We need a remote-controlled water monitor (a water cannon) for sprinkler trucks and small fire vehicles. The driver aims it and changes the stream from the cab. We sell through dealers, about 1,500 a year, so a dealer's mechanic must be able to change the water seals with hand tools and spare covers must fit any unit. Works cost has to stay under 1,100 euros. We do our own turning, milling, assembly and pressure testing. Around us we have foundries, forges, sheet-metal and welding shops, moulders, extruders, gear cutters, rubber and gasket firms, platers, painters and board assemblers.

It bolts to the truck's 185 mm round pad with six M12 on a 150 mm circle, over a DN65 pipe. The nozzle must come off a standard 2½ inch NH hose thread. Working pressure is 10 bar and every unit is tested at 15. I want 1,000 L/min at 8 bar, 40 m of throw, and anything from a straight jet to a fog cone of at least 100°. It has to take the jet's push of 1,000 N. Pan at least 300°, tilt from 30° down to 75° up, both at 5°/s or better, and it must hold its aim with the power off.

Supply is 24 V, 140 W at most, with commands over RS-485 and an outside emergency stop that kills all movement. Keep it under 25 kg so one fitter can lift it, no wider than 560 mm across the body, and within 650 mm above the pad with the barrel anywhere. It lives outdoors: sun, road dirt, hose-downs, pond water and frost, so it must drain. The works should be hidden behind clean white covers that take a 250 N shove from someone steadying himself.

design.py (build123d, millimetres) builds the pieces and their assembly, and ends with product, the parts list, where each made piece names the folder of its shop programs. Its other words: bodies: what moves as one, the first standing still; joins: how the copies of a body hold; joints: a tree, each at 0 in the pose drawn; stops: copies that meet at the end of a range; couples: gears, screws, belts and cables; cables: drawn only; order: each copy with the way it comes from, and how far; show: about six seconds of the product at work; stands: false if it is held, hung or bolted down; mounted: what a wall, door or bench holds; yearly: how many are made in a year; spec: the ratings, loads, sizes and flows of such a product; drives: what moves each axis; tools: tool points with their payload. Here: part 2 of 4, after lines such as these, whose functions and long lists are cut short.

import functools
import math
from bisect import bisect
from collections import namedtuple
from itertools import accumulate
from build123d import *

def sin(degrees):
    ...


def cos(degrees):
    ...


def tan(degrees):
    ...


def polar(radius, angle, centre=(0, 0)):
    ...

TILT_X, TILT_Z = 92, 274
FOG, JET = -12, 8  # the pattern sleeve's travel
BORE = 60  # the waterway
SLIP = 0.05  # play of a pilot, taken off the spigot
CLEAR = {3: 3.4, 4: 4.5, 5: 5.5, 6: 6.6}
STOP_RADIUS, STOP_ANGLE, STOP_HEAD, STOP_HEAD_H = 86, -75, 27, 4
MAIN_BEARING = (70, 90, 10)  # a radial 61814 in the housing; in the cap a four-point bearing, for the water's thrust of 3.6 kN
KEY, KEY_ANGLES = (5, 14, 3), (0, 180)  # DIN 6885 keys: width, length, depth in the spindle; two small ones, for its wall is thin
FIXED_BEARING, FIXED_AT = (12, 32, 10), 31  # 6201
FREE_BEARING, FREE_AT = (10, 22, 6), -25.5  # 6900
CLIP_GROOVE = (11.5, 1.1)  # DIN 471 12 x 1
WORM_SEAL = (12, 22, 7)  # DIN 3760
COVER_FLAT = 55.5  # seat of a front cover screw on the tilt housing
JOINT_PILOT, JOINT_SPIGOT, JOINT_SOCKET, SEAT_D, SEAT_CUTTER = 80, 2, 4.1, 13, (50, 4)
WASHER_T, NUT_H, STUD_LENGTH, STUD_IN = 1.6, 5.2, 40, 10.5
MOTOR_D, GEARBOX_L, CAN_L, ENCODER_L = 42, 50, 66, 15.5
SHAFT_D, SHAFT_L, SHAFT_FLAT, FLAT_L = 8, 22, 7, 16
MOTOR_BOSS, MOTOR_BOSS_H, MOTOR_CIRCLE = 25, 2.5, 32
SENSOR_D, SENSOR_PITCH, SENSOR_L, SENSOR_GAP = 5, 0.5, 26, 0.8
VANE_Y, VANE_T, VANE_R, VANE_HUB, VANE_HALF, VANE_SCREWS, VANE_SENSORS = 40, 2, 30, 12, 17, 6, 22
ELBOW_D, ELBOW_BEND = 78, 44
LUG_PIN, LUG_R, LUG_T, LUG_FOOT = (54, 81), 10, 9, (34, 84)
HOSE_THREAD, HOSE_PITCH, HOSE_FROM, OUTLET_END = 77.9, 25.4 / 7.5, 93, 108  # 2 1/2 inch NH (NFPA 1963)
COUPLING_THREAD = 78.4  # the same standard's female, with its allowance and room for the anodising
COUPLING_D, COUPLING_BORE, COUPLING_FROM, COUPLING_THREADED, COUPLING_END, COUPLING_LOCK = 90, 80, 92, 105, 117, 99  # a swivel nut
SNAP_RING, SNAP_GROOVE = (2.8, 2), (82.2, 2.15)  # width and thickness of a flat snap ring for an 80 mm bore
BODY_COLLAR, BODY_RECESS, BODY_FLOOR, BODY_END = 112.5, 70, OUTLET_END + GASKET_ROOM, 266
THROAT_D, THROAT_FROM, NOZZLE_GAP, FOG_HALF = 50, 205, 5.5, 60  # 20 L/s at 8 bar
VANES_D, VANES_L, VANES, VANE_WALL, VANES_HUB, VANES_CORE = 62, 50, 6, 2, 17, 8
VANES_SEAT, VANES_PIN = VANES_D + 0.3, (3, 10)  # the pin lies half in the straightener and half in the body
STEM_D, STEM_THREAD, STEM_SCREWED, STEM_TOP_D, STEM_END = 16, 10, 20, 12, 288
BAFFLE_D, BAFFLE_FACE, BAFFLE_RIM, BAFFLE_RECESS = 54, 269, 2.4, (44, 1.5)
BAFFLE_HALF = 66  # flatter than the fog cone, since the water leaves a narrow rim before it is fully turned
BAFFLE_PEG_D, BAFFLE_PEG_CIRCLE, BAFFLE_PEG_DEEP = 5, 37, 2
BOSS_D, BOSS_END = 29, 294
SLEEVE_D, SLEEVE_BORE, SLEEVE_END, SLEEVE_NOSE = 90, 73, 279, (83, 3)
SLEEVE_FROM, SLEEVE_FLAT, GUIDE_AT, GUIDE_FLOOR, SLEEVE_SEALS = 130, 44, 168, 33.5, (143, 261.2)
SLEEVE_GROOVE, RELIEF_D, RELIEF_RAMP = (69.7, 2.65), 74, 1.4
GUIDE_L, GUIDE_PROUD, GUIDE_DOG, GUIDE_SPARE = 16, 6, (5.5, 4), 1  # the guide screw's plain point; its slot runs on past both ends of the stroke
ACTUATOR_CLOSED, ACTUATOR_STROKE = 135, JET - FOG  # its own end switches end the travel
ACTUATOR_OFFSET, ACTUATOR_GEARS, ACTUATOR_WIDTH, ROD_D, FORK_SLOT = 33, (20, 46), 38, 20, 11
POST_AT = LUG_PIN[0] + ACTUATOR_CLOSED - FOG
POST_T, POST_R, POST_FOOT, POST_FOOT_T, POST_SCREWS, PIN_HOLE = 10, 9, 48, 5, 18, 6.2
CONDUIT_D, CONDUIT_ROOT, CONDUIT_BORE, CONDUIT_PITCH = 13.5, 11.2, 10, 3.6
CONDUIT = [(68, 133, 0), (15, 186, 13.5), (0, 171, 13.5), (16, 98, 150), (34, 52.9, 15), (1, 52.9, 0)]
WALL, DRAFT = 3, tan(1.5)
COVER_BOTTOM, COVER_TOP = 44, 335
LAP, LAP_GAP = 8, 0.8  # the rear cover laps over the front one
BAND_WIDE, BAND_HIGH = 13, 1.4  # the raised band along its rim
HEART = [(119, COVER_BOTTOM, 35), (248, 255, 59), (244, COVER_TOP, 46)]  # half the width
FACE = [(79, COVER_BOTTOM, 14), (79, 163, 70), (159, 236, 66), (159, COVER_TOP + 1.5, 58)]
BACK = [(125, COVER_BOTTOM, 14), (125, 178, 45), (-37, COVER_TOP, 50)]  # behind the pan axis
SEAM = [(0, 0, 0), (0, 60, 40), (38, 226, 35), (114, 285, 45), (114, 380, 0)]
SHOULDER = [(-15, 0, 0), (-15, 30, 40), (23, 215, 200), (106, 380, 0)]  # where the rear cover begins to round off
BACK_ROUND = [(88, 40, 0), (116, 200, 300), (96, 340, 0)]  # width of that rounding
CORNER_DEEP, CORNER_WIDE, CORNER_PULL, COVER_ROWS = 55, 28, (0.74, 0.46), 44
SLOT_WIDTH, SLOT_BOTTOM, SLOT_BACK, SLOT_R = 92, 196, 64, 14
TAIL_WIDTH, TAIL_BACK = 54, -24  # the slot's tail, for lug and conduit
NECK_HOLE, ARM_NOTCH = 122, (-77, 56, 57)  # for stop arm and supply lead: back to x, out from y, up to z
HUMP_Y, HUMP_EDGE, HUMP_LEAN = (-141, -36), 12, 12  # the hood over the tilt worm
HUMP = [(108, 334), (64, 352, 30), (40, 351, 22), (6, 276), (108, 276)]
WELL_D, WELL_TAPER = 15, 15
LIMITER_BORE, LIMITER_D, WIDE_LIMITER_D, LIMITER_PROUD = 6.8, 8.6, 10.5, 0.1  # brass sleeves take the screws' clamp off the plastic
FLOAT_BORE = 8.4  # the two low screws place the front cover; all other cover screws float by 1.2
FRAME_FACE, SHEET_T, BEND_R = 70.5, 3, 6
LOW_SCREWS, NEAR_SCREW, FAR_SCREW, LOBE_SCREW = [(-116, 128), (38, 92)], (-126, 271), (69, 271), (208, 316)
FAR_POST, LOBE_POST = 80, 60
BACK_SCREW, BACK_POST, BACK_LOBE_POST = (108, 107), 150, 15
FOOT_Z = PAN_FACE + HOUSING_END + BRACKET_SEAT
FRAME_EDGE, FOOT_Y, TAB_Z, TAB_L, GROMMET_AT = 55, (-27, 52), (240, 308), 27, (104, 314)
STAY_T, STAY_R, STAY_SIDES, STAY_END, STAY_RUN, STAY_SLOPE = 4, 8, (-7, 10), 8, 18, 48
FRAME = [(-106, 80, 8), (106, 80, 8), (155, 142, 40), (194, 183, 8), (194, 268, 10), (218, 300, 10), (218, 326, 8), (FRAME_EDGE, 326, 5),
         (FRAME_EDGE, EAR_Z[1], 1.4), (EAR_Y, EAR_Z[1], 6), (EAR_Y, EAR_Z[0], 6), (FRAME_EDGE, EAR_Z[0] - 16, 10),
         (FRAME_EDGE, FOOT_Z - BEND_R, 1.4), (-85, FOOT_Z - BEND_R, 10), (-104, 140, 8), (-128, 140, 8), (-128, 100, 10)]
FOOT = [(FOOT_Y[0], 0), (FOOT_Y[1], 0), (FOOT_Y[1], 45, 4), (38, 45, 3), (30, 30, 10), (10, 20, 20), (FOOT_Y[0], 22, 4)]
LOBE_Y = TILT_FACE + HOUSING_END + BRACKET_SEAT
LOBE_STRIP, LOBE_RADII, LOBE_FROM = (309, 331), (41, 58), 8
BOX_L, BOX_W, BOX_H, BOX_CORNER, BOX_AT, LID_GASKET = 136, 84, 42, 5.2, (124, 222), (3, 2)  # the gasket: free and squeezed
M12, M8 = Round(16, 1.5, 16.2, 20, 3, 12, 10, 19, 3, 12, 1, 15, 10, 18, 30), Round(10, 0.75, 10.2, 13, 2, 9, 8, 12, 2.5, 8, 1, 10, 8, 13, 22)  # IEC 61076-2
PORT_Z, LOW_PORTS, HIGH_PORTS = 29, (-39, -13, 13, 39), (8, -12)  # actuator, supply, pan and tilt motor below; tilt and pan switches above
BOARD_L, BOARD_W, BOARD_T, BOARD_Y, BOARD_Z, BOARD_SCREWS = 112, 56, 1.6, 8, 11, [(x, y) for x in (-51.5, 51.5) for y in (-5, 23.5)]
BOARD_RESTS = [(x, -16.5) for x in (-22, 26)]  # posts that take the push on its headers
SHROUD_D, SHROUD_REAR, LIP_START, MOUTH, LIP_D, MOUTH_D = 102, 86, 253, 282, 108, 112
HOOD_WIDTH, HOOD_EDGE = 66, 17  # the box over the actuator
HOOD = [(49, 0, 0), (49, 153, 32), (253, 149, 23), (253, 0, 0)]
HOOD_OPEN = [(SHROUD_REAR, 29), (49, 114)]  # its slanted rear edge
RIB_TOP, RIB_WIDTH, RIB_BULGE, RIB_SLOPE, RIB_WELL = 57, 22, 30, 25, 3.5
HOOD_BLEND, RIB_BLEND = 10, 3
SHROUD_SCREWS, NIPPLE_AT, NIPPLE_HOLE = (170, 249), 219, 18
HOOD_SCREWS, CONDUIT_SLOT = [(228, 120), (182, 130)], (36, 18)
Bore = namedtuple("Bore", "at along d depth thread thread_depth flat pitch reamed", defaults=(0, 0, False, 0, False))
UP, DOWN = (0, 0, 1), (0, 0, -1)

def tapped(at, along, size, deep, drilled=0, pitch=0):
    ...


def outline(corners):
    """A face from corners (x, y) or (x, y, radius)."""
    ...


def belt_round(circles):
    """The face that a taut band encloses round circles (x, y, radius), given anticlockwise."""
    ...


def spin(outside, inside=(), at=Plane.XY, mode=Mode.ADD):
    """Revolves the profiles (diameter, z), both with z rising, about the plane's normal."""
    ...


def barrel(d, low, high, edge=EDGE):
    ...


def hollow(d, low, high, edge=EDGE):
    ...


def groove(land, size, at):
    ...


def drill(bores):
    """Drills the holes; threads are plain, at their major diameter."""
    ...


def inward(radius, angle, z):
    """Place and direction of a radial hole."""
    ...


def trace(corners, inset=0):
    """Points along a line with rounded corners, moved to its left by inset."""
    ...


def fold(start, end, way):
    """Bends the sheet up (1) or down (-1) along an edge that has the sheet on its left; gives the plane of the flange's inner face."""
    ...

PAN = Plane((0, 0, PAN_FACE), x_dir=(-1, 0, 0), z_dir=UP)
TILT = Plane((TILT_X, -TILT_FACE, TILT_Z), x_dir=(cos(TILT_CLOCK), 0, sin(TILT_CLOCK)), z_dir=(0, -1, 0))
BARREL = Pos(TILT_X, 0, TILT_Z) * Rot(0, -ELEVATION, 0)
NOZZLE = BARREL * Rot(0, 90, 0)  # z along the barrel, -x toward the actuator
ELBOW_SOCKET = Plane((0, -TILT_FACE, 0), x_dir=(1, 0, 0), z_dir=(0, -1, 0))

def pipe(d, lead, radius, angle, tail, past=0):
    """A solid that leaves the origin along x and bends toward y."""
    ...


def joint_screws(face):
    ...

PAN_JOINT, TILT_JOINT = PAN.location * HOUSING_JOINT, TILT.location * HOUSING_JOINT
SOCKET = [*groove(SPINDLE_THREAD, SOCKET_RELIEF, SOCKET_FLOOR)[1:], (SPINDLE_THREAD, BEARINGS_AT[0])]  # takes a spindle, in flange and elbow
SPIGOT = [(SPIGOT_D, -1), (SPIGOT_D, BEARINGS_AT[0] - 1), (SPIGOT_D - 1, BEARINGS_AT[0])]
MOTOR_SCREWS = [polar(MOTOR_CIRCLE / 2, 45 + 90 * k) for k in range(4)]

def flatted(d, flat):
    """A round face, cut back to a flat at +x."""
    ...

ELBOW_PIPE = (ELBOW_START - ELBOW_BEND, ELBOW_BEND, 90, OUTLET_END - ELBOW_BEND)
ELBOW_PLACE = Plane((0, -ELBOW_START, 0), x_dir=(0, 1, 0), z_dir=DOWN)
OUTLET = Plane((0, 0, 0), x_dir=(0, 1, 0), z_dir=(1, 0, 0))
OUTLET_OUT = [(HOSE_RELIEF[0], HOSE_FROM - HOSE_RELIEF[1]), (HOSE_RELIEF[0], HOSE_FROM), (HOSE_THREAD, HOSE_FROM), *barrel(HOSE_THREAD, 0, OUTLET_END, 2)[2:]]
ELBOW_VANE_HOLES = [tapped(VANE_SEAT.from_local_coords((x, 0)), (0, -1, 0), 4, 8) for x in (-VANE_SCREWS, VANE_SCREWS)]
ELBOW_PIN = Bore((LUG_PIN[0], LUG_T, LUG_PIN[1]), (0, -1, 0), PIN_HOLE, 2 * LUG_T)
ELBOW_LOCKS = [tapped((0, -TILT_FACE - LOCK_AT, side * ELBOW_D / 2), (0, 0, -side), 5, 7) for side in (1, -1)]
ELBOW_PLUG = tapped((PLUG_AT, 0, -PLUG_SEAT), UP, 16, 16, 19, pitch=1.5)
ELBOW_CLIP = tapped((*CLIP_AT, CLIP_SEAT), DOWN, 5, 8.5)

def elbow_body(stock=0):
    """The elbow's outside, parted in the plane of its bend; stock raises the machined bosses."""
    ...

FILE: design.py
def make_outlet_elbow():
    with BuildPart() as elbow:
        add(elbow_body())
        add(ELBOW_PLACE * pipe(BORE, *ELBOW_PIPE, past=5), mode=Mode.SUBTRACT)
        spin(SOCKET, at=ELBOW_SOCKET, mode=Mode.SUBTRACT)
        for end, profile in ((ELBOW_SOCKET, SPIGOT), (OUTLET, OUTLET_OUT)):
            spin([(ELBOW_D + 2, profile[0][1]), (ELBOW_D + 2, profile[-1][1])], profile, at=end, mode=Mode.SUBTRACT)
        drill([*ELBOW_VANE_HOLES, ELBOW_PIN, *ELBOW_LOCKS, ELBOW_PLUG, ELBOW_CLIP])
    return elbow.part


# ======== Nozzle: z along the barrel, from the tilt axis

BODY_D, VANES_END = SLEEVE_BORE - 0.16, BODY_FLOOR + VANES_L
under_baffle = lambda d: BAFFLE_FACE - BAFFLE_RIM + (d - BAFFLE_D) / 2 / tan(BAFFLE_HALF)
on_seat = lambda d: under_baffle(THROAT_D) - NOZZLE_GAP / sin(BAFFLE_HALF) + (d - THROAT_D) / 2 / tan(FOG_HALF)
SEAT_RIM = BAFFLE_D + 2 * (BODY_END - on_seat(BAFFLE_D)) * tan(FOG_HALF) - 3
BODY_TIP = on_seat(SEAT_RIM)
BODY_OUT = [*barrel(COUPLING_BORE - 0.2, OUTLET_END, 0)[:2], (COUPLING_BORE - 0.2, BODY_COLLAR), (BODY_D, BODY_COLLAR), *[p for z in SLEEVE_SEALS for p in groove(BODY_D, SLEEVE_GROOVE, z)], *barrel(BODY_D, 0, BODY_TIP, 0.4)[2:]]
BODY_IN = [(BODY_RECESS, OUTLET_END), (BODY_RECESS, BODY_FLOOR), *hollow(VANES_SEAT, BODY_FLOOR, 0)[:2], (VANES_SEAT, VANES_END),
           (VANES_D - 4, VANES_END), (THROAT_D, THROAT_FROM), (THROAT_D, on_seat(THROAT_D)), (SEAT_RIM, BODY_TIP)]
GUIDE_SLOT = (JET - FOG + 2 * GUIDE_SPARE + GUIDE_DOG[0], GUIDE_DOG[0] + 0.2, GUIDE_AT + (JET + FOG) / 2)  # length, width, middle
BODY_PIN_SEAT = Bore((VANES_SEAT / 2, 0, BODY_FLOOR), UP, VANES_PIN[0], VANES_PIN[1] + 0.5, flat=True)


def make_nozzle_body():  # its rim seats on the elbow, and the gasket lies in the recess
    with BuildPart() as body:
        spin(BODY_OUT, BODY_IN)
        with BuildSketch(Plane.YZ.offset(-GUIDE_FLOOR)):
            with Locations((0, GUIDE_SLOT[2])):
                SlotOverall(*GUIDE_SLOT[:2], rotation=90)
        extrude(amount=-10, mode=Mode.SUBTRACT)
        drill([BODY_PIN_SEAT])
    return body.part


SNAP_AT = BODY_COLLAR + SNAP_RING[1] - SNAP_GROOVE[1]
COUPLING_OUT = barrel(COUPLING_D, COUPLING_FROM, COUPLING_END, 1)
COUPLING_IN = [(COUPLING_THREAD, COUPLING_FROM), (COUPLING_THREAD, COUPLING_THREADED), (COUPLING_BORE, COUPLING_THREADED), *groove(COUPLING_BORE, SNAP_GROOVE, SNAP_AT), *hollow(COUPLING_BORE, 0, COUPLING_END)[2:]]
COUPLING_SPANNER = [Bore(*inward(COUPLING_D / 2, a, COUPLING_LOCK), 5, 3) for a in (90, 270)]
COUPLING_LOCK_HOLE = tapped(*inward(COUPLING_D / 2, 0, COUPLING_LOCK), 5, 10)


def make_coupling_nut():  # turns on the body, so the sleeve's post is lined up with the elbow's lug before it is tightened
    with BuildPart() as nut:
        spin(COUPLING_OUT, COUPLING_IN)
        drill([*COUPLING_SPANNER, COUPLING_LOCK_HOLE])
    return nut.part


STRAIGHTENER_HOLE = tapped((0, 0, VANES_L), DOWN, STEM_THREAD, STEM_SCREWED + 3)


def make_straightener():
    with BuildPart() as straightener:
        with BuildSketch() as section:
            Circle(VANES_D / 2)
            Circle(VANES_D / 2 - 2, mode=Mode.SUBTRACT)
            Circle(VANES_HUB / 2)
            with PolarLocations(VANES_D / 4, VANES):
                Rectangle(VANES_D / 2 - 2, VANE_WALL)
            fillet([v for wire in section.face().inner_wires() for v in wire.vertices() if len([e for e in wire.edges() if e.geom_type == GeomType.LINE and e.distance_to(v) < 0.01])], 1.5)
            Circle(VANES_CORE / 2, mode=Mode.SUBTRACT)
            with Locations((VANES_SEAT / 2, 0)):
                Circle(VANES_PIN[0] / 2 + SLIP, mode=Mode.SUBTRACT)
        extrude(amount=VANES_L)
        drill([STRAIGHTENER_HOLE])
    return straightener.part


STEM_SHOULDER, STEM_RELIEF = under_baffle(STEM_D), (STEM_THREAD - 2.3, 3)
STEM_OUT = [*barrel(STEM_THREAD, VANES_END - STEM_SCREWED, 0, 1)[:2], *groove(STEM_THREAD, STEM_RELIEF, VANES_END - STEM_RELIEF[1])[:3], (STEM_D, VANES_END), (STEM_D, STEM_SHOULDER),
            (STEM_TOP_D - SLIP, STEM_SHOULDER), *barrel(STEM_TOP_D - SLIP, 0, STEM_END)[2:]]
STEM_HOLE = tapped((0, 0, STEM_END), DOWN, 6, 15)
STEM_TOMMY = Bore(*inward(STEM_D / 2, 0, STEM_SHOULDER - 7), 4, STEM_D + 1)


def make_stem():
    with BuildPart() as stem:
        spin(STEM_OUT)
        drill([STEM_HOLE, STEM_TOMMY])
    return stem.part


BOSS_FROM = BAFFLE_FACE - BAFFLE_RECESS[1]
BAFFLE_OUT = [(STEM_D, STEM_SHOULDER), (BAFFLE_D, under_baffle(BAFFLE_D)), *barrel(BAFFLE_D, 0, BAFFLE_FACE)[2:]]
BAFFLE_IN = [*hollow(STEM_TOP_D, STEM_SHOULDER, 0, 0.3)[:2], (STEM_TOP_D, BOSS_FROM), (BAFFLE_RECESS[0], BOSS_FROM), (BAFFLE_RECESS[0] + 2, BAFFLE_FACE)]
BAFFLE_PEGS = [Bore((side * BAFFLE_PEG_CIRCLE / 2, 0, BOSS_FROM), DOWN, BAFFLE_PEG_D, BAFFLE_PEG_DEEP) for side in (-1, 1)]  # for a peg spanner


def make_baffle():
    with BuildPart() as baffle:
        spin(BAFFLE_OUT, BAFFLE_IN)
        drill(BAFFLE_PEGS)
    return baffle.part


BOSS_OUT, BOSS_BORE = barrel(BOSS_D, BOSS_FROM, BOSS_END, 0.8), STEM_TOP_D + 0.1
BOSS_IN = [*hollow(BOSS_BORE, BOSS_FROM, 0, 0.3)[:2], (BOSS_BORE, STEM_END + 1), (CLEAR[6], STEM_END + 1), (CLEAR[6], BOSS_END)]


def make_baffle_boss():
    with BuildPart() as boss:
        spin(BOSS_OUT, BOSS_IN)
    return boss.part


SLEEVE_OUT = [*barrel(SLEEVE_D, SLEEVE_FROM, SLEEVE_END - SLEEVE_NOSE[1]), (SLEEVE_NOSE[0], SLEEVE_END - SLEEVE_NOSE[1]), *barrel(SLEEVE_NOSE[0], 0, SLEEVE_END)[2:]]
# Every screw hole opens into a shallow band, so that the front seal passes it untouched
SLEEVE_RELIEFS = [[(SLEEVE_BORE, low - RELIEF_RAMP), (RELIEF_D, low), (RELIEF_D, high), (SLEEVE_BORE, high + RELIEF_RAMP)]
                  for low, high in ((GUIDE_AT - 4.5, POST_AT - POST_SCREWS + 3), (NIPPLE_AT - 3.5, NIPPLE_AT + 3.5), (SHROUD_SCREWS[1] - 3.5, SHROUD_SCREWS[1] + 3.1))]
SLEEVE_IN = [(SLEEVE_BORE + 2, SLEEVE_FROM), (SLEEVE_BORE, SLEEVE_FROM + 3), *[p for band in SLEEVE_RELIEFS for p in band], *hollow(SLEEVE_BORE, 0, SLEEVE_END, 1)[2:]]
SLEEVE_FLAT_Z = (GUIDE_AT - 8, POST_AT + POST_FOOT / 2 + 2)
SLEEVE_WALL = (SLEEVE_D - SLEEVE_BORE) / 2
SLEEVE_TOP_HOLES = [tapped(*inward(SLEEVE_FLAT, 180, z), size, SLEEVE_WALL + 2) for size, z in ((8, GUIDE_AT), (5, POST_AT - POST_SCREWS), (5, POST_AT + POST_SCREWS))]
SLEEVE_SIDE_HOLES = [tapped(*inward(SLEEVE_D / 2, a, z), 6, SLEEVE_WALL + 3) for a in (90, 270) for z in (*SHROUD_SCREWS, NIPPLE_AT)]


def make_pattern_sleeve():
    with BuildPart() as sleeve:
        spin(SLEEVE_OUT, SLEEVE_IN)
        with Locations((-SLEEVE_FLAT - 5, 0, sum(SLEEVE_FLAT_Z) / 2)):  # seat of post and guide screw
            Box(10, SLEEVE_BORE, SLEEVE_FLAT_Z[1] - SLEEVE_FLAT_Z[0], mode=Mode.SUBTRACT)
        drill(SLEEVE_TOP_HOLES + SLEEVE_SIDE_HOLES)
    return sleeve.part


POST_H = LUG_PIN[1] - SLEEVE_FLAT
POST_SHAPE = [(-POST_FOOT / 2, 0), (POST_FOOT / 2, 0), (POST_FOOT / 2, POST_FOOT_T), (POST_R, POST_FOOT_T, 4.2), (POST_R, POST_H + POST_R, POST_R - 1),
              (-POST_R, POST_H + POST_R, POST_R - 1), (-POST_R, POST_FOOT_T, 4.2), (-POST_FOOT / 2, POST_FOOT_T)]
POST_PIN = Bore((0, POST_H, POST_T), DOWN, PIN_HOLE, POST_T + 1)
POST_HOLES = [Bore((x, 0, POST_T / 2), (0, 1, 0), CLEAR[5], POST_FOOT_T + 1) for x in (-POST_SCREWS, POST_SCREWS)]


def make_sleeve_post():
    with BuildPart() as post:
        extrude(outline(POST_SHAPE), POST_T)
        drill([POST_PIN, *POST_HOLES])
    return post.part


# ======== Frame, stay and control box

FRAME_BACK = FRAME_FACE - SHEET_T
FRAME_PLACE = Plane((FRAME_BACK, 0, 0), x_dir=(0, 1, 0), z_dir=(1, 0, 0))
BOX_PLACE = Plane((FRAME_BACK, *BOX_AT), x_dir=(0, -1, 0), z_dir=(-1, 0, 0))
BOX_SCREWS = [(x * (BOX_L / 2 - BOX_CORNER), y * (BOX_W / 2 - BOX_CORNER)) for x, y in ((1, 1), (-1, 1), (-1, -1), (1, -1))]
BACK_SCREWS = [(side * BACK_SCREW[0], BACK_SCREW[1]) for side in (-1, 1)]
LOBE_SCREWS = [(side * LOBE_SCREW[0], LOBE_SCREW[1]) for side in (-1, 1)]
CLINCH_HOLE, GROMMET_HOLE = 8.7, 12
STAY_FOOT = joint_screws(PAN_JOINT)[2].position
STAY_REACH = FRAME_BACK - STAY_FOOT.X
STAY_RISE = (STAY_REACH - STAY_RUN) * tan(STAY_SLOPE)
STAY_SCREW = (STAY_FOOT.Y, FOOT_Z + STAY_RISE + STAY_RUN)
FRAME_HOLES = [*[(*p, CLINCH_HOLE) for p in LOW_SCREWS], *[(*p, CLEAR[6]) for p in (FAR_SCREW, LOBE_SCREWS[1], STAY_SCREW, *BACK_SCREWS)],
               *[(BOX_AT[0] - x, BOX_AT[1] + y, 4) for x, y in BOX_SCREWS], (*GROMMET_AT, GROMMET_HOLE)]
FOOT_SCREWS = joint_screws(PAN_JOINT)[:2]
FOOT_BEND = ((FOOT_Y[1], FOOT_Z - BEND_R), (FOOT_Y[0], FOOT_Z - BEND_R), -1)
FOOT_FLANGE = [(FOOT_Y[1] - y, *rest) for y, *rest in FOOT]
FOOT_HOLES = [(FOOT_Y[1] - p.position.Y, FRAME_BACK - BEND_R - p.position.X, CLEAR[6]) for p in FOOT_SCREWS]
TAB_BEND = ((FRAME_EDGE, TAB_Z[1]), (FRAME_EDGE, TAB_Z[0]), 1)
TAB_FLANGE = [(0, 0), (TAB_Z[1] - TAB_Z[0], 0), (TAB_Z[1] - TAB_Z[0], TAB_L, 6), (0, TAB_L, 6)]
TAB_Y = FRAME_EDGE - BEND_R
TILT_SENSORS = [(TILT_X, TILT_Z + side * VANE_SENSORS) for side in (-1, 1)]
TAB_HOLES = [tapped((TAB_Y, z, x - FRAME_BACK), (-1, 0, 0), SENSOR_D, SHEET_T + 2, pitch=SENSOR_PITCH) for x, z in TILT_SENSORS]


def sheet_flange(bend, corners, holes=()):
    """A flange on a bend; its corners and holes are measured along the bend from its start, and out from it."""
    plane = fold(*bend)
    place = lambda a, b, *rest: (a * (plane.x_dir.dot(Vector(*bend[1]) - Vector(*bend[0])) > 0 or -1), b, *rest)
    extrude(plane * outline([place(*c) for c in corners]), SHEET_T)
    drill([Bore(plane.from_local_coords(place(a, b)), plane.z_dir, d, SHEET_T + 1, flat=True) for a, b, d in holes])


def web(corners, holes, notches=()):
    """The face of a sheet piece that stays flat; a notch lets a grommet slide in from the edge."""
    with BuildSketch(mode=Mode.PRIVATE) as sketch:
        add(outline(corners))
        for x, y, d in holes:
            with Locations((x, y)):
                Circle(d / 2, mode=Mode.SUBTRACT)
        for place in notches:
            with Locations(place):
                Rectangle(GROMMET_HOLE - 1, 30, align=(Align.CENTER, Align.MIN), mode=Mode.SUBTRACT)
    return sketch.sketch


def make_cover_frame():
    with BuildPart() as frame:
        extrude(web(FRAME, FRAME_HOLES, [GROMMET_AT]), SHEET_T)
        sheet_flange(FOOT_BEND, FOOT_FLANGE, FOOT_HOLES)
        sheet_flange(TAB_BEND, TAB_FLANGE)
        drill(TAB_HOLES)
    return frame.part


def make_frame_stay():
    """Props the frame's far wing against the pan joint."""
    top, turns = STAY_RISE + STAY_RUN + STAY_END, (STAY_SLOPE, 90 - STAY_SLOPE)
    under = [(-STAY_END, 0), (STAY_RUN, 0, STAY_R + STAY_T), (STAY_REACH, STAY_RISE, STAY_R + STAY_T), (STAY_REACH, top)]
    short = [STAY_T * tan(turn / 2) for turn in turns]
    over = [(STAY_REACH - STAY_T, top), (STAY_REACH - STAY_T, STAY_RISE + short[1], STAY_R), (STAY_RUN - short[0], STAY_T, STAY_R), (-STAY_END, STAY_T)]
    with BuildPart() as stay:
        extrude(Plane.XZ.offset(-STAY_SIDES[1]) * outline(under + over), STAY_SIDES[1] - STAY_SIDES[0])
        drill([Bore(at, along, CLEAR[6], STAY_T + 1, flat=True) for at, along in (((0, 0, 0), UP), ((STAY_REACH, 0, top - STAY_END), (-1, 0, 0)))])
    return stay.part


LOBE_PLACE = Plane((0, -LOBE_Y, 0), x_dir=(1, 0, 0), z_dir=(0, -1, 0))
LOBE_FIXINGS = joint_screws(TILT_JOINT)[1:3]
LOBE_HOLES = [(p.position.X, p.position.Z, CLEAR[6]) for p in LOBE_FIXINGS]
LOBE_EDGE = FRAME_FACE + BEND_R
round_tilt = lambda radius, angle: polar(radius, angle, (TILT_X, TILT_Z))
LOBE_FOOT = [(LOBE_EDGE, LOBE_STRIP[1]), (LOBE_EDGE, LOBE_STRIP[0]), (*round_tilt(LOBE_RADII[0] - 2, 88), 30), (*round_tilt(LOBE_RADII[0] + 4, 45), 30),
             (*round_tilt(LOBE_RADII[0] + 1, LOBE_FROM), 3), (*round_tilt(LOBE_RADII[1] + 1, LOBE_FROM), 4), (*round_tilt(LOBE_RADII[1] + 2, 32), 40), (*round_tilt(LOBE_RADII[1] + 2, 62), 40),
             (*round_tilt(LOBE_RADII[1] + 2, 88), 30), (LOBE_EDGE + 3, LOBE_STRIP[1])]
LOBE_BEND = (LOBE_FOOT[0], LOBE_FOOT[1], 1)
LOBE_REACH = LOBE_SCREW[0] - LOBE_Y - SHEET_T - BEND_R
LOBE_FLANGE = [(0, 0), (LOBE_STRIP[1] - LOBE_STRIP[0], 0), *[(LOBE_STRIP[1] - LOBE_SCREW[1] + side * 9, LOBE_REACH + 9, 6) for side in (1, -1)]]
LOBE_FLANGE_HOLES = [(LOBE_STRIP[1] - LOBE_SCREW[1], LOBE_REACH, CLEAR[6])]


def make_lobe_bracket():
    with BuildPart() as bracket:
        extrude(web(LOBE_FOOT, LOBE_HOLES), SHEET_T)
        sheet_flange(LOBE_BEND, LOBE_FLANGE, LOBE_FLANGE_HOLES)
    return bracket.part


BOX_DRAFT = 1


def port(x, side, toward):
    """Where a socket sits inside the box's lower (side -1) or upper wall: z outward, x the way its plug's lead leaves."""
    out = Vector(0, side * cos(BOX_DRAFT), -sin(BOX_DRAFT))
    return Plane((x, side * (BOX_W / 2 - WALL - (BOX_H - PORT_Z) * tan(BOX_DRAFT)), PORT_Z), x_dir=Vector(toward) - out * out.dot(Vector(toward)), z_dir=out)


PORTS = [*[(M12, port(x, -1, UP)) for x in LOW_PORTS], *[(M8, port(x, 1, toward)) for x, toward in zip(HIGH_PORTS, ((1, 0, 0), UP))]]
PORT_HOLES = [place * flatted(size.hole, size.thread / 2 - 0.4) for size, place in PORTS]  # the flat keeps the socket from turning


def box_face(inset):
    return belt_round([(*p, BOX_CORNER - inset) for p in BOX_SCREWS])


def box_room(post=BOX_CORNER):
    """The opening of the box, less its corner posts."""
    with BuildSketch(mode=Mode.PRIVATE) as room:
        Rectangle(BOX_L - 2 * WALL, BOX_W - 2 * WALL)
        with Locations(*BOX_SCREWS):
            Circle(post, mode=Mode.SUBTRACT)
    return room.sketch.face()


def box_moulding():
    rim = Plane.XY.offset(BOX_H)
    with BuildPart(mode=Mode.PRIVATE) as box:
        extrude(-(rim * box_face(0)), BOX_H, taper=BOX_DRAFT)
        extrude(-(rim * box_room()), BOX_H - WALL, taper=BOX_DRAFT, mode=Mode.SUBTRACT)
        for x, y in BOARD_SCREWS:
            spin([(6.6, 1), (6.2, BOARD_Z)], at=Plane((x, y + BOARD_Y, 0)))
            spin([(2.2, 2), (2.35, BOARD_Z)], at=Plane((x, y + BOARD_Y, 0)), mode=Mode.SUBTRACT)
        for x, y in BOARD_RESTS:
            spin([(3.4, 1), (3, BOARD_Z)], at=Plane((x, y + BOARD_Y, 0)))
        for p in BOX_SCREWS:  # cored from both ends, for the frame's and the lid's screws
            spin([(2.9, 0), (2.6, BOX_H / 2 - 1)], at=Plane((*p, 0)), mode=Mode.SUBTRACT)
            spin([(2.6, BOX_H / 2 + 1), (2.9, BOX_H)], at=Plane((*p, 0)), mode=Mode.SUBTRACT)
    return box.part


def make_control_box():
    with BuildPart() as box:
        add(box_moulding())
        for hole in PORT_HOLES:
            extrude(hole, WALL + 1, both=True, mode=Mode.SUBTRACT)
    return box.part


LID_RIB = (BOX_L - 24, BOX_W - 14, 2, 7)  # length, width, wall, height
LID_PAD, GASKET_BAND = 6.4, (3.5, 7)  # the gasket passes inside the pads that the lid's screws clamp


def make_lid_gasket():
    with BuildPart() as gasket:
        with BuildSketch():
            Rectangle(BOX_L, BOX_W)
            add(box_room(GASKET_BAND[1]), mode=Mode.SUBTRACT)
            with Locations(*[(x + math.copysign(BOX_CORNER, x), y + math.copysign(BOX_CORNER, y)) for x, y in BOX_SCREWS]):
                RectangleRounded(*[2 * (BOX_CORNER + GASKET_BAND[0])] * 2, GASKET_BAND[0], mode=Mode.SUBTRACT)
        extrude(amount=LID_GASKET[0])
    return gasket.part


def make_box_lid():
    with BuildPart() as lid:
        extrude(box_face(0), WALL, taper=2)
        with BuildSketch(Plane.XY):  # a rib that stiffens the lid and finds the opening
            RectangleRounded(*LID_RIB[:2], 5)
        extrude(amount=-LID_RIB[3], taper=2)
        with BuildSketch(Plane.XY.offset(-LID_RIB[3])):
            RectangleRounded(LID_RIB[0] - 2 * LID_RIB[2], LID_RIB[1] - 2 * LID_RIB[2], 3)
        extrude(amount=LID_RIB[3], taper=2, mode=Mode.SUBTRACT)
        with Locations(*BOX_SCREWS):
            Cylinder(LID_PAD / 2, 2 * LID_GASKET[1])
            Hole(1.9)
    return lid.part


def make_drive_board():
    with BuildPart() as board:
        with BuildSketch():
            Rectangle(BOARD_L, BOARD_W)
            with Locations(*BOARD_SCREWS):
                Circle(1.6, mode=Mode.SUBTRACT)
        extrude(amount=BOARD_T)
    return board.part


# ======== Covers

def edge_line(corners, inset):
    return trace([(-300, corners[0][1]), *corners, (-300, corners[-1][1])], inset)


def upright_line(corners):
    return [corners[0][:2], *trace(corners), corners[-1][:2]]


def across(line, z):
    """Where a rising line lies at the height z."""
    k = min(max(bisect([p[1] for p in line], z), 1), len(line) - 1)
    (u0, z0), (u1, z1) = line[k - 1], line[k]
    return u0 + (u1 - u0) * min(max((z - z0) / (z1 - z0), 0), 1)


@functools.cache
def cover_body(way, inset):
    """The front (way 1) or rear (way -1) cover as a solid, inset from the front cover's skin; it runs on past the seam."""
    heart, profile = edge_line(HEART, inset), edge_line(FACE if way > 0 else BACK, inset)
    seam, shoulder, rounding = map(upright_line, (SEAM, SHOULDER, BACK_ROUND))
    low, high = COVER_BOTTOM + inset, COVER_TOP - inset
    heights = [low + (high - low) * (1 - cos(k / 8)) / 2 for k in range(180 * 8 + 1)]
    path = [(across(heart, z), across(profile, z), z) for z in heights]
    run = [0, *accumulate(math.dist(a, b) for a, b in zip(path, path[1:]))]
    sections = []
    for row in range(COVER_ROWS):
        z = across(list(zip(heights, run)), run[-1] * row / (COVER_ROWS - 1))
        half, end, parting = across(heart, z), way * across(profile, z), across(seam, z)
        if way > 0:
            deep, wide = (CORNER_DEEP - inset) * math.tanh((end - parting + 4) / (CORNER_DEEP - inset)), CORNER_WIDE - inset
        else:
            deep, wide = across(shoulder, z) - end, across(rounding, z) - inset
        start, pull, rim = end - way * deep, end - way * deep * CORNER_PULL[way > 0], parting - way * (2 * LAP + inset)
        side = lambda x: half - DRAFT * way * (x - parting)
        rise = lambda x: z + DRAFT * way * (x - parting) * (1 - 2 * (z - low) / (high - low))
        plan = [(rim, side(rim)), (start, side(start)), (pull, side(pull)), (end, side(end) - CORNER_PULL[1] * wide), (end, side(end) - wide)]
        far, near = ([Vector(x, hand * y, rise(x)) for x, y in plan] for hand in (1, -1))
        sections.append(Wire([Edge.make_line(*far[:2]), Edge.make_bezier(*far[1:]), Edge.make_line(far[4], near[4]),
                              Edge.make_bezier(*near[:0:-1]), Edge.make_line(near[1], near[0]), Edge.make_line(near[0], far[0])]))
    return Solid.make_loft(sections)


def prism(plane, corners, depth):
    with BuildPart(mode=Mode.PRIVATE) as block:
        extrude(plane * outline(corners), depth)
    return block.part


def beyond_seam(way):
    """All that lies past the rim of the front (way 1) or rear (way -1) cover."""
    rim = [(x - LAP * (way > 0), z, r) for x, z, r in SEAM]
    return prism(Plane.XZ.offset(-320), [*rim, (-way * 220, SEAM[-1][1]), (-way * 220, 0)], 640)


def neck_opening(way):
    """Half of the hole round the pan swivel; it flares toward the seam."""
    with BuildPart(mode=Mode.PRIVATE) as opening:
        extrude(belt_round([(0, 0, NECK_HOLE / 2), (-way * 30, 0, NECK_HOLE / 2 + 1)]), COVER_BOTTOM + 12)
    return opening.part


def wells(places, way, body):
    """Bosses behind a cover's screws, and the wells with their holes; places: x of the seat behind, x of the floor, y, z."""
    with BuildPart(mode=Mode.PRIVATE) as bosses:
        for seat, floor, y, z in places:
            thick = abs(floor - seat)
            spin([(WELL_D + 4.5 - 2 * (thick - WALL), -thick), (WELL_D + 2 * WALL, 0), (WELL_D + 2 * WALL + 80 * tan(WELL_TAPER), 40)], at=Plane((floor, y, z), z_dir=(way, 0, 0)))
        add(body, mode=Mode.INTERSECT)
    with BuildPart(mode=Mode.PRIVATE) as holes:
        for seat, floor, y, z in places:
            spin([(WIDE_LIMITER_D, -abs(floor - seat) - 1), (WIDE_LIMITER_D, -LIMITER_PROUD), (WELL_D, -LIMITER_PROUD, 1), (WELL_D + 90 * tan(WELL_TAPER), 45)], at=Plane((floor, y, z), z_dir=(way, 0, 0)))
    return bosses.part, holes.part


FRONT_WELLS = [*[(FRAME_FACE, FRAME_FACE + WALL, *p) for p in LOW_SCREWS],
               *[(FRAME_FACE + post, FRAME_FACE + post + WALL, *p) for post, points in ((FAR_POST, [FAR_SCREW]), (LOBE_POST, LOBE_SCREWS)) for p in points],
               (TILT_X + COVER_FLAT, FRAME_FACE + FAR_POST + WALL, *NEAR_SCREW)]
REAR_WELLS = [(FRAME_BACK - post, FRAME_BACK - post - WALL, *p) for post, points in ((BACK_POST, BACK_SCREWS), (BACK_LOBE_POST, LOBE_SCREWS)) for p in points]

def front_features():
    """What is added inside the front cover, and what is cut through it."""
    bosses, holes = wells(FRONT_WELLS, 1, cover_body(1, WALL / 2))
    edge = [(SLOT_BACK, SLOT_WIDTH / 2 - 0.7), (SLOT_BACK + 150, SLOT_WIDTH / 2 + 1.6)]
    with BuildPart(mode=Mode.PRIVATE) as slot:
        extrude(Plane.XY.offset(SLOT_BOTTOM) * outline([*edge, *[(x, -y) for x, y in edge[::-1]]]), 200)
        fillet(slot.faces().sort_by(Axis.Z)[0].edges().sort_by(SortBy.LENGTH)[-2:], SLOT_R)
    return bosses, holes, slot.part


def make_front_cover():
    bosses, holes, slot = front_features()
    with BuildPart() as cover:
        add(cover_body(1, 0))
        add(cover_body(1, WALL).cut(bosses), mode=Mode.SUBTRACT)
        for cut in (beyond_seam(1), holes, slot, neck_opening(1)):
            add(cut, mode=Mode.SUBTRACT)
    return cover.part


def hump_body(inset):
    """The hood over the tilt worm."""
    with BuildPart(mode=Mode.PRIVATE) as hump:
        with BuildSketch(Plane.XZ):
            add(outline(HUMP))
            if inset:
                offset(amount=-inset)
        extrude(amount=200)
        side = lambda k, z: (HUMP_Y[k] + (1 - 2 * k) * (inset + (z - COVER_TOP) * tan(HUMP_LEAN)), z)
        extrude(Plane.YZ * outline([side(0, 260), side(1, 260), side(1, 370), side(0, 370)]), 200, mode=Mode.INTERSECT)
        ends = hump.faces().sort_by(Axis.Y)
        fillet([e for f in (ends[0], ends[-1]) for e in f.edges() if e.bounding_box().max.Z > COVER_TOP], HUMP_EDGE - inset)
    return hump.part


def rear_features():
    """The rear cover's bosses, the holes that open to the back, and the notches that open to the seam."""
    bosses, holes = wells(REAR_WELLS, -1, cover_body(-1, -LAP_GAP - WALL / 2))
    wide, tail = SLOT_WIDTH / 2, TAIL_WIDTH / 2
    edge = [(130, wide + 0.7), (SLOT_BACK, wide - 0.7, SLOT_R), (SLOT_BACK - 6, tail + 1, 5), (TAIL_BACK, tail - 1, SLOT_R)]
    slot = prism(Plane.XY.offset(250), [*edge, *[(x, -y, *r) for x, y, *r in edge[::-1]]], 130)
    back, side, top = ARM_NOTCH
    notch = prism(Plane.XY, [(10, 0), (10, 150), (back, 150), (back, side, 6), (-40, 0)], top + 5).split(Plane((0, 0, top), z_dir=(-DRAFT, 0, 1)), Keep.BOTTOM)
    return bosses, holes.solids(), [slot, neck_opening(-1).fuse(notch)]


def rear_outside():
    """The rear cover's skin with its hood and the band along its rim."""
    band = cover_body(-1, -LAP_GAP - WALL - BAND_HIGH) & Pos(-BAND_WIDE, 0, 0) * beyond_seam(-1)
    return cover_body(-1, -LAP_GAP - WALL).fuse(band).fuse(hump_body(0))


def make_rear_cover():
    bosses, holes, notches = rear_features()
    with BuildPart() as cover:
        add(rear_outside())
        for cut in (cover_body(-1, -LAP_GAP).cut(bosses), hump_body(WALL), beyond_seam(-1), holes, notches):
            add(cut, mode=Mode.SUBTRACT)
    return cover.part


@functools.cache
def shroud_body(inset):
    """The near half of the shroud with its hood and rib as a solid, inset from the skin; it runs on past the parting."""
    r, past = SHROUD_D / 2 - inset, bool(inset)
    with BuildPart(mode=Mode.PRIVATE) as hood:
        with BuildSketch(Plane.XZ.offset(-1)):
            add(outline(HOOD))
            if inset:
                offset(amount=-inset)
        extrude(amount=HOOD_WIDTH / 2 + 1 - inset, taper=1.5)
        fillet([e for e in hood.faces().sort_by(Axis.Y)[0].edges() if e.bounding_box().max.Z > 10], HOOD_EDGE - inset)
    with BuildPart(mode=Mode.PRIVATE) as rib:
        with BuildSketch(Plane.XZ.offset(RIB_TOP - inset)):
            with Locations((sum(SHROUD_SCREWS) / 2, 0)):
                SlotCenterToCenter(SHROUD_SCREWS[1] - SHROUD_SCREWS[0], RIB_WIDTH - 1.3 * inset)
            with Locations((NIPPLE_AT, 0)):
                Circle(RIB_BULGE / 2 - 0.65 * inset)
            fillet([v for v in vertices() if abs(v.X - NIPPLE_AT) < RIB_BULGE / 2], 10 + 0.65 * inset)
        extrude(amount=-14, taper=-RIB_SLOPE)
        fillet(rib.faces().sort_by(Axis.Y)[0].edges(), 4 - inset)
    with BuildPart(mode=Mode.PRIVATE) as shroud:
        spin([(2 * r - 3, SHROUD_REAR - 2 - past), (2 * r, SHROUD_REAR + 8, 20), (2 * r, MOUTH - 5)], at=OUTLET)
        for feature, blend in ((hood.part, HOOD_BLEND), (rib.part, RIB_BLEND)):
            add(feature)
            fillet([e for e in shroud.edges(Select.NEW) if e.center().Y < 0 and e.center().X > SHROUD_REAR], blend + inset)
        spin([(2 * r - 4, LIP_START + inset / 3 - 3), (LIP_D - 2 * inset, LIP_START + 5 + inset / 3, 4), (MOUTH_D - 2 * inset, MOUTH + past, 1.5 * (not inset))], at=OUTLET)
    return shroud.part


def shroud_features(far):
    """Bosses, the holes that open outward, and the notches that open to the parting; drawn on the near side."""
    outward = lambda x, z: Plane((x, 0, z), z_dir=(0, -1, 0))
    floor, side = RIB_TOP - RIB_WELL, HOOD_WIDTH / 2
    with BuildPart(mode=Mode.PRIVATE) as bosses:
        for x in SHROUD_SCREWS:
            spin([(13.6, SLEEVE_D / 2), (14.4, floor - WALL), (WELL_D + 3, floor - WALL), (WELL_D + 4, RIB_TOP - 1.5)], at=outward(x, 0))
        for p in HOOD_SCREWS:
            spin([(13, 0), (14.5, side - 1.5)] if far else [(7.6, 0), (8.6, side - 1.5)], at=outward(*p))
    with BuildPart(mode=Mode.PRIVATE) as holes:
        for x in SHROUD_SCREWS:
            spin([(LIMITER_D, SLEEVE_D / 2 - 1), (LIMITER_D, floor - LIMITER_PROUD), (WELL_D - 1, floor - LIMITER_PROUD, 0.6), (WELL_D + 1, RIB_TOP + 1)], at=outward(x, 0))
        spin([(NIPPLE_HOLE - 1, SLEEVE_D / 2), (NIPPLE_HOLE, RIB_TOP + 1)], at=outward(NIPPLE_AT, 0))
        for p in HOOD_SCREWS * far:
            spin([(4.6, -1), (4.8, WALL), (8.6, WALL), (10, side + 1)], at=outward(*p))
    with BuildPart(mode=Mode.PRIVATE) as notches:
        extrude(Plane.XZ.offset(-2) * outline([(SHROUD_REAR, -70), *HOOD_OPEN, (30, HOOD_OPEN[1][1]), (30, -70)]), 70)
        entry = Plane((CONDUIT[0][0], 0, CONDUIT[0][1]), x_dir=(0, 1, 0), z_dir=(CONDUIT[1][0] - CONDUIT[0][0], 0, CONDUIT[1][1] - CONDUIT[0][1]))
        with BuildSketch(entry.offset(-6)):
            SlotOverall(*CONDUIT_SLOT, rotation=90)
        extrude(amount=30)
        for p in HOOD_SCREWS * (not far):
            spin([(3.5, -1), (3, side - WALL)], at=outward(*p))
    return bosses.part, holes.part, notches.part


def shroud_half(far):
    bosses, holes, notches = shroud_features(far)
    with BuildPart(mode=Mode.PRIVATE) as half:
        add(shroud_body(0))
        add(shroud_body(WALL).cut(bosses), mode=Mode.SUBTRACT)
        split(bisect_by=Plane.XZ, keep=Keep.TOP)
        add([holes, notches], mode=Mode.SUBTRACT)
        if far:
            mirror(about=Plane.XZ, mode=Mode.REPLACE)
    return half.part


def make_near_shroud():
    return shroud_half(False)


def make_far_shroud():
    return shroud_half(True)


# ======== Bought parts

HEADS = {"ISO4762": {4: (7, 4, 3), 5: (8.5, 5, 4), 6: (10, 6, 5)}, "ISO7380": {4: (7.6, 2.2, 2.5), 5: (9.5, 2.75, 3), 6: (10.5, 3.3, 4)},  # across, high, key
         "ISO7045": {6: (12, 4.6, 6.8)}, "TAPPING": {2.9: (5.5, 2.4, 3), 3.5: (6.6, 2.9, 4), 4.2: (8, 3.5, 4.6)}}
SMALL_RING = {FIXED_BEARING: 18.4, FREE_BEARING: 13.8}  # outside of the inner ring
BALL_D, BALLS = 5, 30
CORD_LAND = JOINT_SOCKET - JOINT_SPIGOT
SEAL_RING_T = 1.5
LIMITERS = {"Cover sleeve": (FLOAT_BORE, WIDE_LIMITER_D, WALL), "Wide sleeve": (LIMITER_BORE, WIDE_LIMITER_D, WALL), "Housing sleeve": (FLOAT_BORE, WIDE_LIMITER_D, FRONT_WELLS[-1][1] - FRONT_WELLS[-1][0]),
            "Shroud sleeve": (LIMITER_BORE, LIMITER_D, RIB_TOP - RIB_WELL - SLEEVE_D / 2)}  # drawn without their knurl
BRASS_TIP = (2.4, 1.2)


def hexagon(across, low, high, mode=Mode.ADD):
    with BuildPart(mode=Mode.PRIVATE) as bar:
        with BuildSketch(Plane.XY.offset(low)):
            RegularPolygon(across / 2, 6, major_radius=False)
        extrude(amount=high - low)
        if mode == Mode.ADD:
            spin(barrel(1.17 * across, low, high, min(0.08 * across, (high - low) / 4)), mode=Mode.INTERSECT)
    add(bar.part, mode=mode)


def make_screw(kind, size, length):
    across, high, key = HEADS[kind][size]
    tip = [(0.2 * size, -length), (size, 0.8 * size - length)] if kind == "TAPPING" else barrel(size, -length, 0, 0.1 * size)[:2]
    head = {"ISO4762": barrel(across, 0, high, 0.1 * high)[2:], "ISO7380": [(across, 0.15 * high), (0.8 * across, 0.75 * high, 0.8 * high), (0.42 * across, high)]}
    with BuildPart() as screw:
        spin([*tip, (size, 0), (across, 0), *head.get(kind, [(across, 0.78 * high, 0.45 * high), (0.6 * across, high)])])
        if kind in head:
            hexagon(key, 0.45 * high, high + 1, Mode.SUBTRACT)
        else:
            with BuildPart(mode=Mode.SUBTRACT):  # cross recess
                for turn in (0, 90):
                    extrude(Rot(0, 0, turn) * (Plane.XZ * outline([(-key / 2, high), (-key / 8, 0.3 * high), (key / 8, 0.3 * high), (key / 2, high)])), size / 10, both=True)
    return screw.part


def make_set_screw(size, length, tip=None):
    """Tip: diameter and length of a dog point or a brass pad."""
    point = [(tip[0], -length), (tip[0], tip[1] - length)] if tip else []
    with BuildPart() as screw:
        spin([*point, *barrel(size, point[-1][1] if tip else -length, 0, 0.12 * size)[:2], (size, 0)])
        hexagon(size / 2, -0.45 * size if tip else -0.6 * size, 1, Mode.SUBTRACT)
    return screw.part


def make_stud():
    with BuildPart() as stud:
        spin([*barrel(6, -STUD_LENGTH, 0, 0.6)[:2], (6, 0)])
    return stud.part


def make_dowel(d, length):
    with BuildPart() as dowel:
        spin(barrel(d, 0, length, 0.1 * d))
    return dowel.part


def make_stop_bolt():
    with BuildPart() as bolt:
        spin([*barrel(6, -25, 0, 0.6)[:2], (6, 0)])
        hexagon(10, 0, STOP_HEAD_H)
    return bolt.part


def make_nut(size, across, high, collar=0):
    with BuildPart() as nut:
        hexagon(across, 0, high)
        if collar:
            spin([(9.4, high), (9.4, high + collar - 0.7), (8, high + collar)])
        Cylinder(size / 2, 3 * high + 2 * collar, mode=Mode.SUBTRACT)
    return nut.part


def make_ring(inside, outside, thick):
    """A washer, a sleeve or a flat gasket."""
    with BuildPart() as ring:
        spin([(outside, 0), (outside, thick)], [(inside, 0), (inside, thick)])
    return ring.part


def make_o_ring(inside, cord):
    with BuildPart() as ring:
        Torus((inside + cord) / 2, cord / 2)
    return ring.part


def make_snap_ring():
    with BuildPart() as ring:
        add(make_ring(SNAP_GROOVE[0] - 2 * SNAP_RING[0], SNAP_GROOVE[0], SNAP_RING[1]))
        Box(SNAP_GROOVE[0], 12, 3 * SNAP_RING[1], align=(Align.MIN, Align.CENTER, Align.CENTER), mode=Mode.SUBTRACT)
    return ring.part


def make_worm_seal():
    """The open side, at z = 0, faces the grease."""
    shaft, bore, wide = WORM_SEAL
    with BuildPart() as seal:
        section = [(bore - 0.7, 0), (bore, 0.7), (bore, wide - 0.7), (bore - 0.7, wide), (shaft + 3, wide), (shaft, wide - 0.3), (shaft, wide - 0.7), (shaft + 3, wide - 2), (shaft, 2), (shaft + 3.2, 0.4),
                   (shaft + 5, 0.8), (shaft + 5.6, 2.5), (shaft + 4.2, wide - 2), (bore - 2.8, wide - 2), (bore - 2.6, 0)]
        revolve(Plane.XZ * outline([(d / 2, z) for d, z in section]), Axis.Z)
    return seal.part


def make_main_ring(outer):  # radial and four-point races are drawn alike
    bore, outside, wide = MAIN_BEARING
    circle = (bore + outside) / 2
    inside, outside = (circle + 0.6 * BALL_D, outside) if outer else (bore, circle - 0.6 * BALL_D)
    with BuildPart() as ring:
        spin(barrel(outside, 0, wide, 0.3), hollow(inside, 0, wide, 0.3))
        with Locations((0, 0, wide / 2)):
            Torus(circle / 2, 0.52 * BALL_D, mode=Mode.SUBTRACT)
    return ring.part


def make_main_balls():
    circle, middle = sum(MAIN_BEARING[:2]) / 2, MAIN_BEARING[2] / 2
    with BuildPart() as balls:
        spin([(circle + 1.8, middle - 1), (circle + 1.8, middle + 3)], [(circle - 1.8, middle - 1), (circle - 1.8, middle + 3)])
        with Locations((0, 0, middle)), PolarLocations(circle / 2, BALLS, 180 / BALLS):
            Sphere(BALL_D / 2)
    return balls.part


def make_small_ring(size, outer):
    with BuildPart() as ring:
        if outer:
            spin(barrel(size[1], 0, size[2], 0.3), [(size[1] - 3, 0), (size[1] - 3, 0.3), (SMALL_RING[size] + 0.06, 0.3), (SMALL_RING[size] + 0.06, size[2] - 0.3), (size[1] - 3, size[2] - 0.3), (size[1] - 3, size[2])])
        else:
            spin([(SMALL_RING[size], 0), (SMALL_RING[size], size[2])], [(size[0], 0), (size[0], size[2])])
    return ring.part


def make_circlip():
    inner, lug, wide, gap = CLIP_GROOVE[0] / 2, 3.3, 3.4, 3.3
    with BuildPart() as clip:
        with BuildSketch():
            with Locations((0, 0.36)):
                Circle(inner + 1.44)
            with Locations((0, -0.6 * inner)):
                Rectangle(gap + 2 * wide, inner + lug, align=(Align.CENTER, Align.MAX))
            Circle(inner + lug, mode=Mode.INTERSECT)
            Circle(inner, mode=Mode.SUBTRACT)
            Rectangle(gap, inner + 2 * lug, align=(Align.CENTER, Align.MAX), mode=Mode.SUBTRACT)
            with Locations((-3.35, -6.55), (3.35, -6.55)):
                Circle(0.85, mode=Mode.SUBTRACT)
        extrude(amount=1)
    return clip.part


def make_key():
    with BuildPart() as key:
        with BuildSketch():
            SlotOverall(KEY[1], KEY[0])
        extrude(amount=KEY[0])
        chamfer(key.edges().filter_by(Plane.XY), 0.3)
    return key.part


MOTOR_L = GEARBOX_L + CAN_L + ENCODER_L
MOTOR_LEAD = (MOTOR_D / 2 + 5, 0, ENCODER_L / 2 - MOTOR_L)


def make_motor():
    can = -GEARBOX_L - CAN_L
    with BuildPart() as motor:
        spin([*barrel(MOTOR_D - 4, -MOTOR_L, 0, 1)[:2], (MOTOR_D - 4, can), (MOTOR_D - 0.2, can, 1.2), (MOTOR_D - 0.2, -GEARBOX_L - 1), (MOTOR_D - 2, -GEARBOX_L - 1), (MOTOR_D - 2, -GEARBOX_L),
              *barrel(MOTOR_D, -GEARBOX_L, 0, 0.4)[1:], (MOTOR_BOSS, 0), (MOTOR_BOSS, MOTOR_BOSS_H)])
        spin([(11, -10), (11, -4), (8, 0)], at=Plane(MOTOR_LEAD, z_dir=(1, 0, 0)))  # the moulded outlet of its lead
        drill([*[Bore((*p, 0), DOWN, 4, 8, flat=True) for p in MOTOR_SCREWS], Bore((0, 0, MOTOR_BOSS_H), DOWN, SHAFT_D + 0.2, 8 + MOTOR_BOSS_H, flat=True)])
    return motor.part


def make_motor_shaft():
    with BuildPart() as shaft:
        spin([(SHAFT_D, -8), *barrel(SHAFT_D, 0, SHAFT_L, 0.4)[2:]])
        with Locations((SHAFT_FLAT, 0, SHAFT_L)):
            Box(SHAFT_D, SHAFT_D, 2 * FLAT_L, mode=Mode.SUBTRACT)
    return shaft.part


def fork(reach):
    """An actuator's slotted eye about the origin, with its shank toward +z."""
    with BuildPart(mode=Mode.PRIVATE) as eye:
        extrude(Plane.XZ * belt_round([(0, 0, ROD_D / 2 - 1), (ROD_D / 2 - 2, reach - 1, 1), (2 - ROD_D / 2, reach - 1, 1)]), ROD_D / 2, both=True)
        Box(2 * ROD_D, FORK_SLOT, 2 * reach - 4, mode=Mode.SUBTRACT)
        drill([Bore((0, ROD_D, 0), (0, -1, 0), PIN_HOLE, 2 * ROD_D)])
    return eye.part


ACTUATOR = NOZZLE * Pos(-LUG_PIN[1], 0, LUG_PIN[0])
CONDUIT_START = Plane((CONDUIT[0][0], 0, CONDUIT[0][1]), x_dir=(0, 1, 0), z_dir=(CONDUIT[1][0] - CONDUIT[0][0], 0, CONDUIT[1][1] - CONDUIT[0][1]))
ROD_FORK, ROD_INSIDE, ROD_NUT = 14, 45, (23, 5)


def make_actuator():
    gears, tube_end = ACTUATOR_GEARS, ACTUATOR_CLOSED - ROD_FORK - 1
    fitting = Plane(ACTUATOR.inverse() * BARREL * CONDUIT_START.location)
    with BuildPart() as actuator:
        add(fork(gears[0]))
        extrude(Pos(0, 0, gears[0]) * belt_round([(0, 0, ACTUATOR_WIDTH / 2 - 2), (-ACTUATOR_OFFSET, 0, ACTUATOR_WIDTH / 2)]), gears[1] - gears[0])
        spin([(ROD_D + 8, gears[1]), *barrel(ROD_D + 8, 0, tube_end, 1.5)[2:]])
        spin([(ACTUATOR_WIDTH - 2, gears[1]), (ACTUATOR_WIDTH - 2, gears[1] + 52, 4)], [(0, gears[1]), (0, gears[1] + 52)], at=Plane((-ACTUATOR_OFFSET, 0, 0)))
        spin([(CONDUIT_D + 2.5, -22), *barrel(CONDUIT_D + 2.5, 0, 6)[2:]], at=fitting)
        shut, out = ACTUATOR_CLOSED - ROD_FORK - ROD_INSIDE, ACTUATOR_CLOSED - ROD_FORK - ROD_INSIDE + ROD_NUT[1] + ACTUATOR_STROKE
        spin([(ROD_NUT[0] + 0.2, shut), (ROD_NUT[0] + 0.2, out), (ROD_D + 0.2, out), (ROD_D + 0.2, tube_end)], mode=Mode.SUBTRACT)
        drill([Bore(fitting.offset(6).origin, -fitting.z_dir, CONDUIT_D, 6, flat=True)])
    return actuator.part


def make_actuator_rod():
    with BuildPart() as rod:
        add(Rot(180, 0, 0) * fork(ROD_FORK))
        end = -ROD_FORK - ROD_INSIDE
        spin([(ROD_NUT[0], end), (ROD_NUT[0], end + ROD_NUT[1]), (ROD_D, end + ROD_NUT[1]), (ROD_D, -ROD_FORK)])
    return rod.part


def conduit_stations():
    """Planes along the conduit, a quarter of a corrugation apart."""
    line = [CONDUIT[0][:2], *trace(CONDUIT), CONDUIT[-1][:2]]
    run = [0, *accumulate(math.dist(a, b) for a, b in zip(line, line[1:]))]
    count = 4 * round(run[-1] / CONDUIT_PITCH) + 1
    at = lambda s: Vector(across([(p[0], r) for p, r in zip(line, run)], s), 0, across([(p[1], r) for p, r in zip(line, run)], s))
    return [Plane(at(s), x_dir=(0, 1, 0), z_dir=at(s + 0.2) - at(s - 0.2)) for s in (run[-1] * k / count for k in range(count + 1))]


def make_conduit():
    stations = conduit_stations()
    with BuildPart() as conduit:
        add(Solid.make_loft([Wire.make_circle((CONDUIT_D if k % 4 < 2 else CONDUIT_ROOT) / 2, plane) for k, plane in enumerate(stations)], ruled=True))
        add(Solid.make_loft([Wire.make_circle(CONDUIT_BORE / 2, plane) for plane in (stations[0].offset(-1), *stations[2:-1:3], stations[-1].offset(1))], ruled=True), mode=Mode.SUBTRACT)
    return conduit.part


def make_p_clip(bore, thick, wide, screw, end, hole):
    middle = bore / 2 + thick
    with BuildPart() as clip:
        with BuildSketch(Plane.XZ):
            with Locations((0, middle)):
                Circle(middle)
            Rectangle(end, 2 * thick, align=Align.MIN)
            with Locations((0, middle)):
                Circle(bore / 2, mode=Mode.SUBTRACT)
        extrude(amount=wide / 2, both=True)
        drill([Bore((screw, 0, 0), UP, hole, 4)])
    return clip.part


def make_drain_plug():
    with BuildPart() as plug:
        spin([*barrel(16, -12, 0, 1)[:2], (16, -2.25), (13.6, -2.25), (13.6, 0), (21, 0), *barrel(21, 0, 3)[2:]])
        hexagon(17, 3, 9)
    return plug.part


def make_grease_nipple():
    with BuildPart() as nipple:
        spin([*barrel(6, -5.5, 0, 0.6)[:2], (6, 3), (4.9, 4.4), (4.9, 5.8), (6.5, 6.8), (6.5, 7.9), (3.2, 10.5)], [(2.5, -5.5), (2.5, 3), (0, 3), (0, 10.4), (2, 10), (2, 10.5)])
        with BuildSketch():
            RegularPolygon(3.5, 6, major_radius=False, rotation=30)
            Circle(1.25, mode=Mode.SUBTRACT)
        extrude(amount=3)
    return nipple.part


def make_limit_switch():
    with BuildPart() as switch:
        spin([*barrel(SENSOR_D, 0, SENSOR_L - 3, 0.3), (SENSOR_D - 1, SENSOR_L - 3), (SENSOR_D - 1.5, SENSOR_L)])
    return switch.part


SOCKET_TAIL, SOCKET_GRIP, SOCKET_NOSE = 22, 13.5, (22, 32)  # from the middle of its clip


def make_socket():
    with BuildPart() as socket:
        ring = SOCKET_NOSE[0] - 8
        spin([(10, -SOCKET_TAIL), (11, 10 - SOCKET_TAIL), (SOCKET_GRIP, 12 - SOCKET_TAIL), (SOCKET_GRIP, ring), *barrel(M12.ring, ring, SOCKET_NOSE[0]), (M12.mate, SOCKET_NOSE[0]), *barrel(M12.mate, 0, SOCKET_NOSE[1])[2:]])
        drill([Bore((0, 0, SOCKET_NOSE[1]), DOWN, 8.6, 8, flat=True)])
    return socket.part


def make_panel_socket(size):  # without its contacts and coding key
    with BuildPart() as socket:
        extrude(flatted(size.thread, size.thread / 2 - 0.5), size.front, dir=UP)
        spin([(size.mate, -size.tail), (size.mate, -size.flange_t), (size.flange, -size.flange_t), (size.flange, 0)])
        spin([(size.mate, 1), (size.mate, size.front)], [(0.7 * size.mate, 1), (0.7 * size.mate, size.front)], mode=Mode.SUBTRACT)
    return socket.part


def make_plug(size):
    """An angled plug, moulded on its lead; it stands on the socket's front."""
    body = size.ring - 1
    with BuildPart() as plug:
        spin([(size.mate, 2 - size.front), (size.mate, 0), *barrel(size.ring, 0, size.ring_l), (body, size.ring_l), (body, size.elbow + body / 2, body / 4)])
        spin([(body - 1, 0), (body - 1, size.reach / 2), (0.72 * body, size.reach)], at=Plane((0, 0, size.elbow), z_dir=(1, 0, 0)))
        drill([Bore((0, 0, 2 - size.front), UP, 0.7 * size.mate + 0.2, size.front - 1.5, flat=True)])
    return plug.part


def make_grommet():
    with BuildPart() as grommet:
        spin([(16, -SHEET_T - 2, 0.8), (16, -SHEET_T, 0.8), (GROMMET_HOLE, -SHEET_T), (GROMMET_HOLE, 0), (16, 0, 0.8), (16, 2, 0.8)], hollow(8, -SHEET_T - 2, 2, 0.4))
    return grommet.part


def make_clinch_nut():
    with BuildPart() as nut:
        spin([(CLINCH_HOLE, -0.9), (CLINCH_HOLE, 0), (11, 0), (11, 4)], [(6, -0.9), (6, 4)])
    return nut.part


STUD_L, POST_DEEP = 10, 12


def make_standoff(length, male):
    with BuildPart() as standoff:
        hexagon(10, 0, length)
        if male:
            spin([*barrel(6, -STUD_L, 0, 0.6)[:2], (6, -1.5), (4.7, -1.5), (4.7, 0)])
        drill([Bore((0, 0, z), way, 6, POST_DEEP, flat=True) for z, way in ((length, DOWN), (0, UP))[:2 - male]])
    return standoff.part


# ======== Where the copies lie; of each pair, pan is first and tilt second

OVER = Rot(180, 0, 0)
lift = lambda z: Pos(0, 0, z)
facing = lambda at, way: Plane(at, z_dir=way).location
head_of = lambda bore, deep=0: facing(Vector(bore.at) + Vector(bore.along) * deep, -Vector(bore.along))
SWIVELS = [PAN.location, TILT.location]
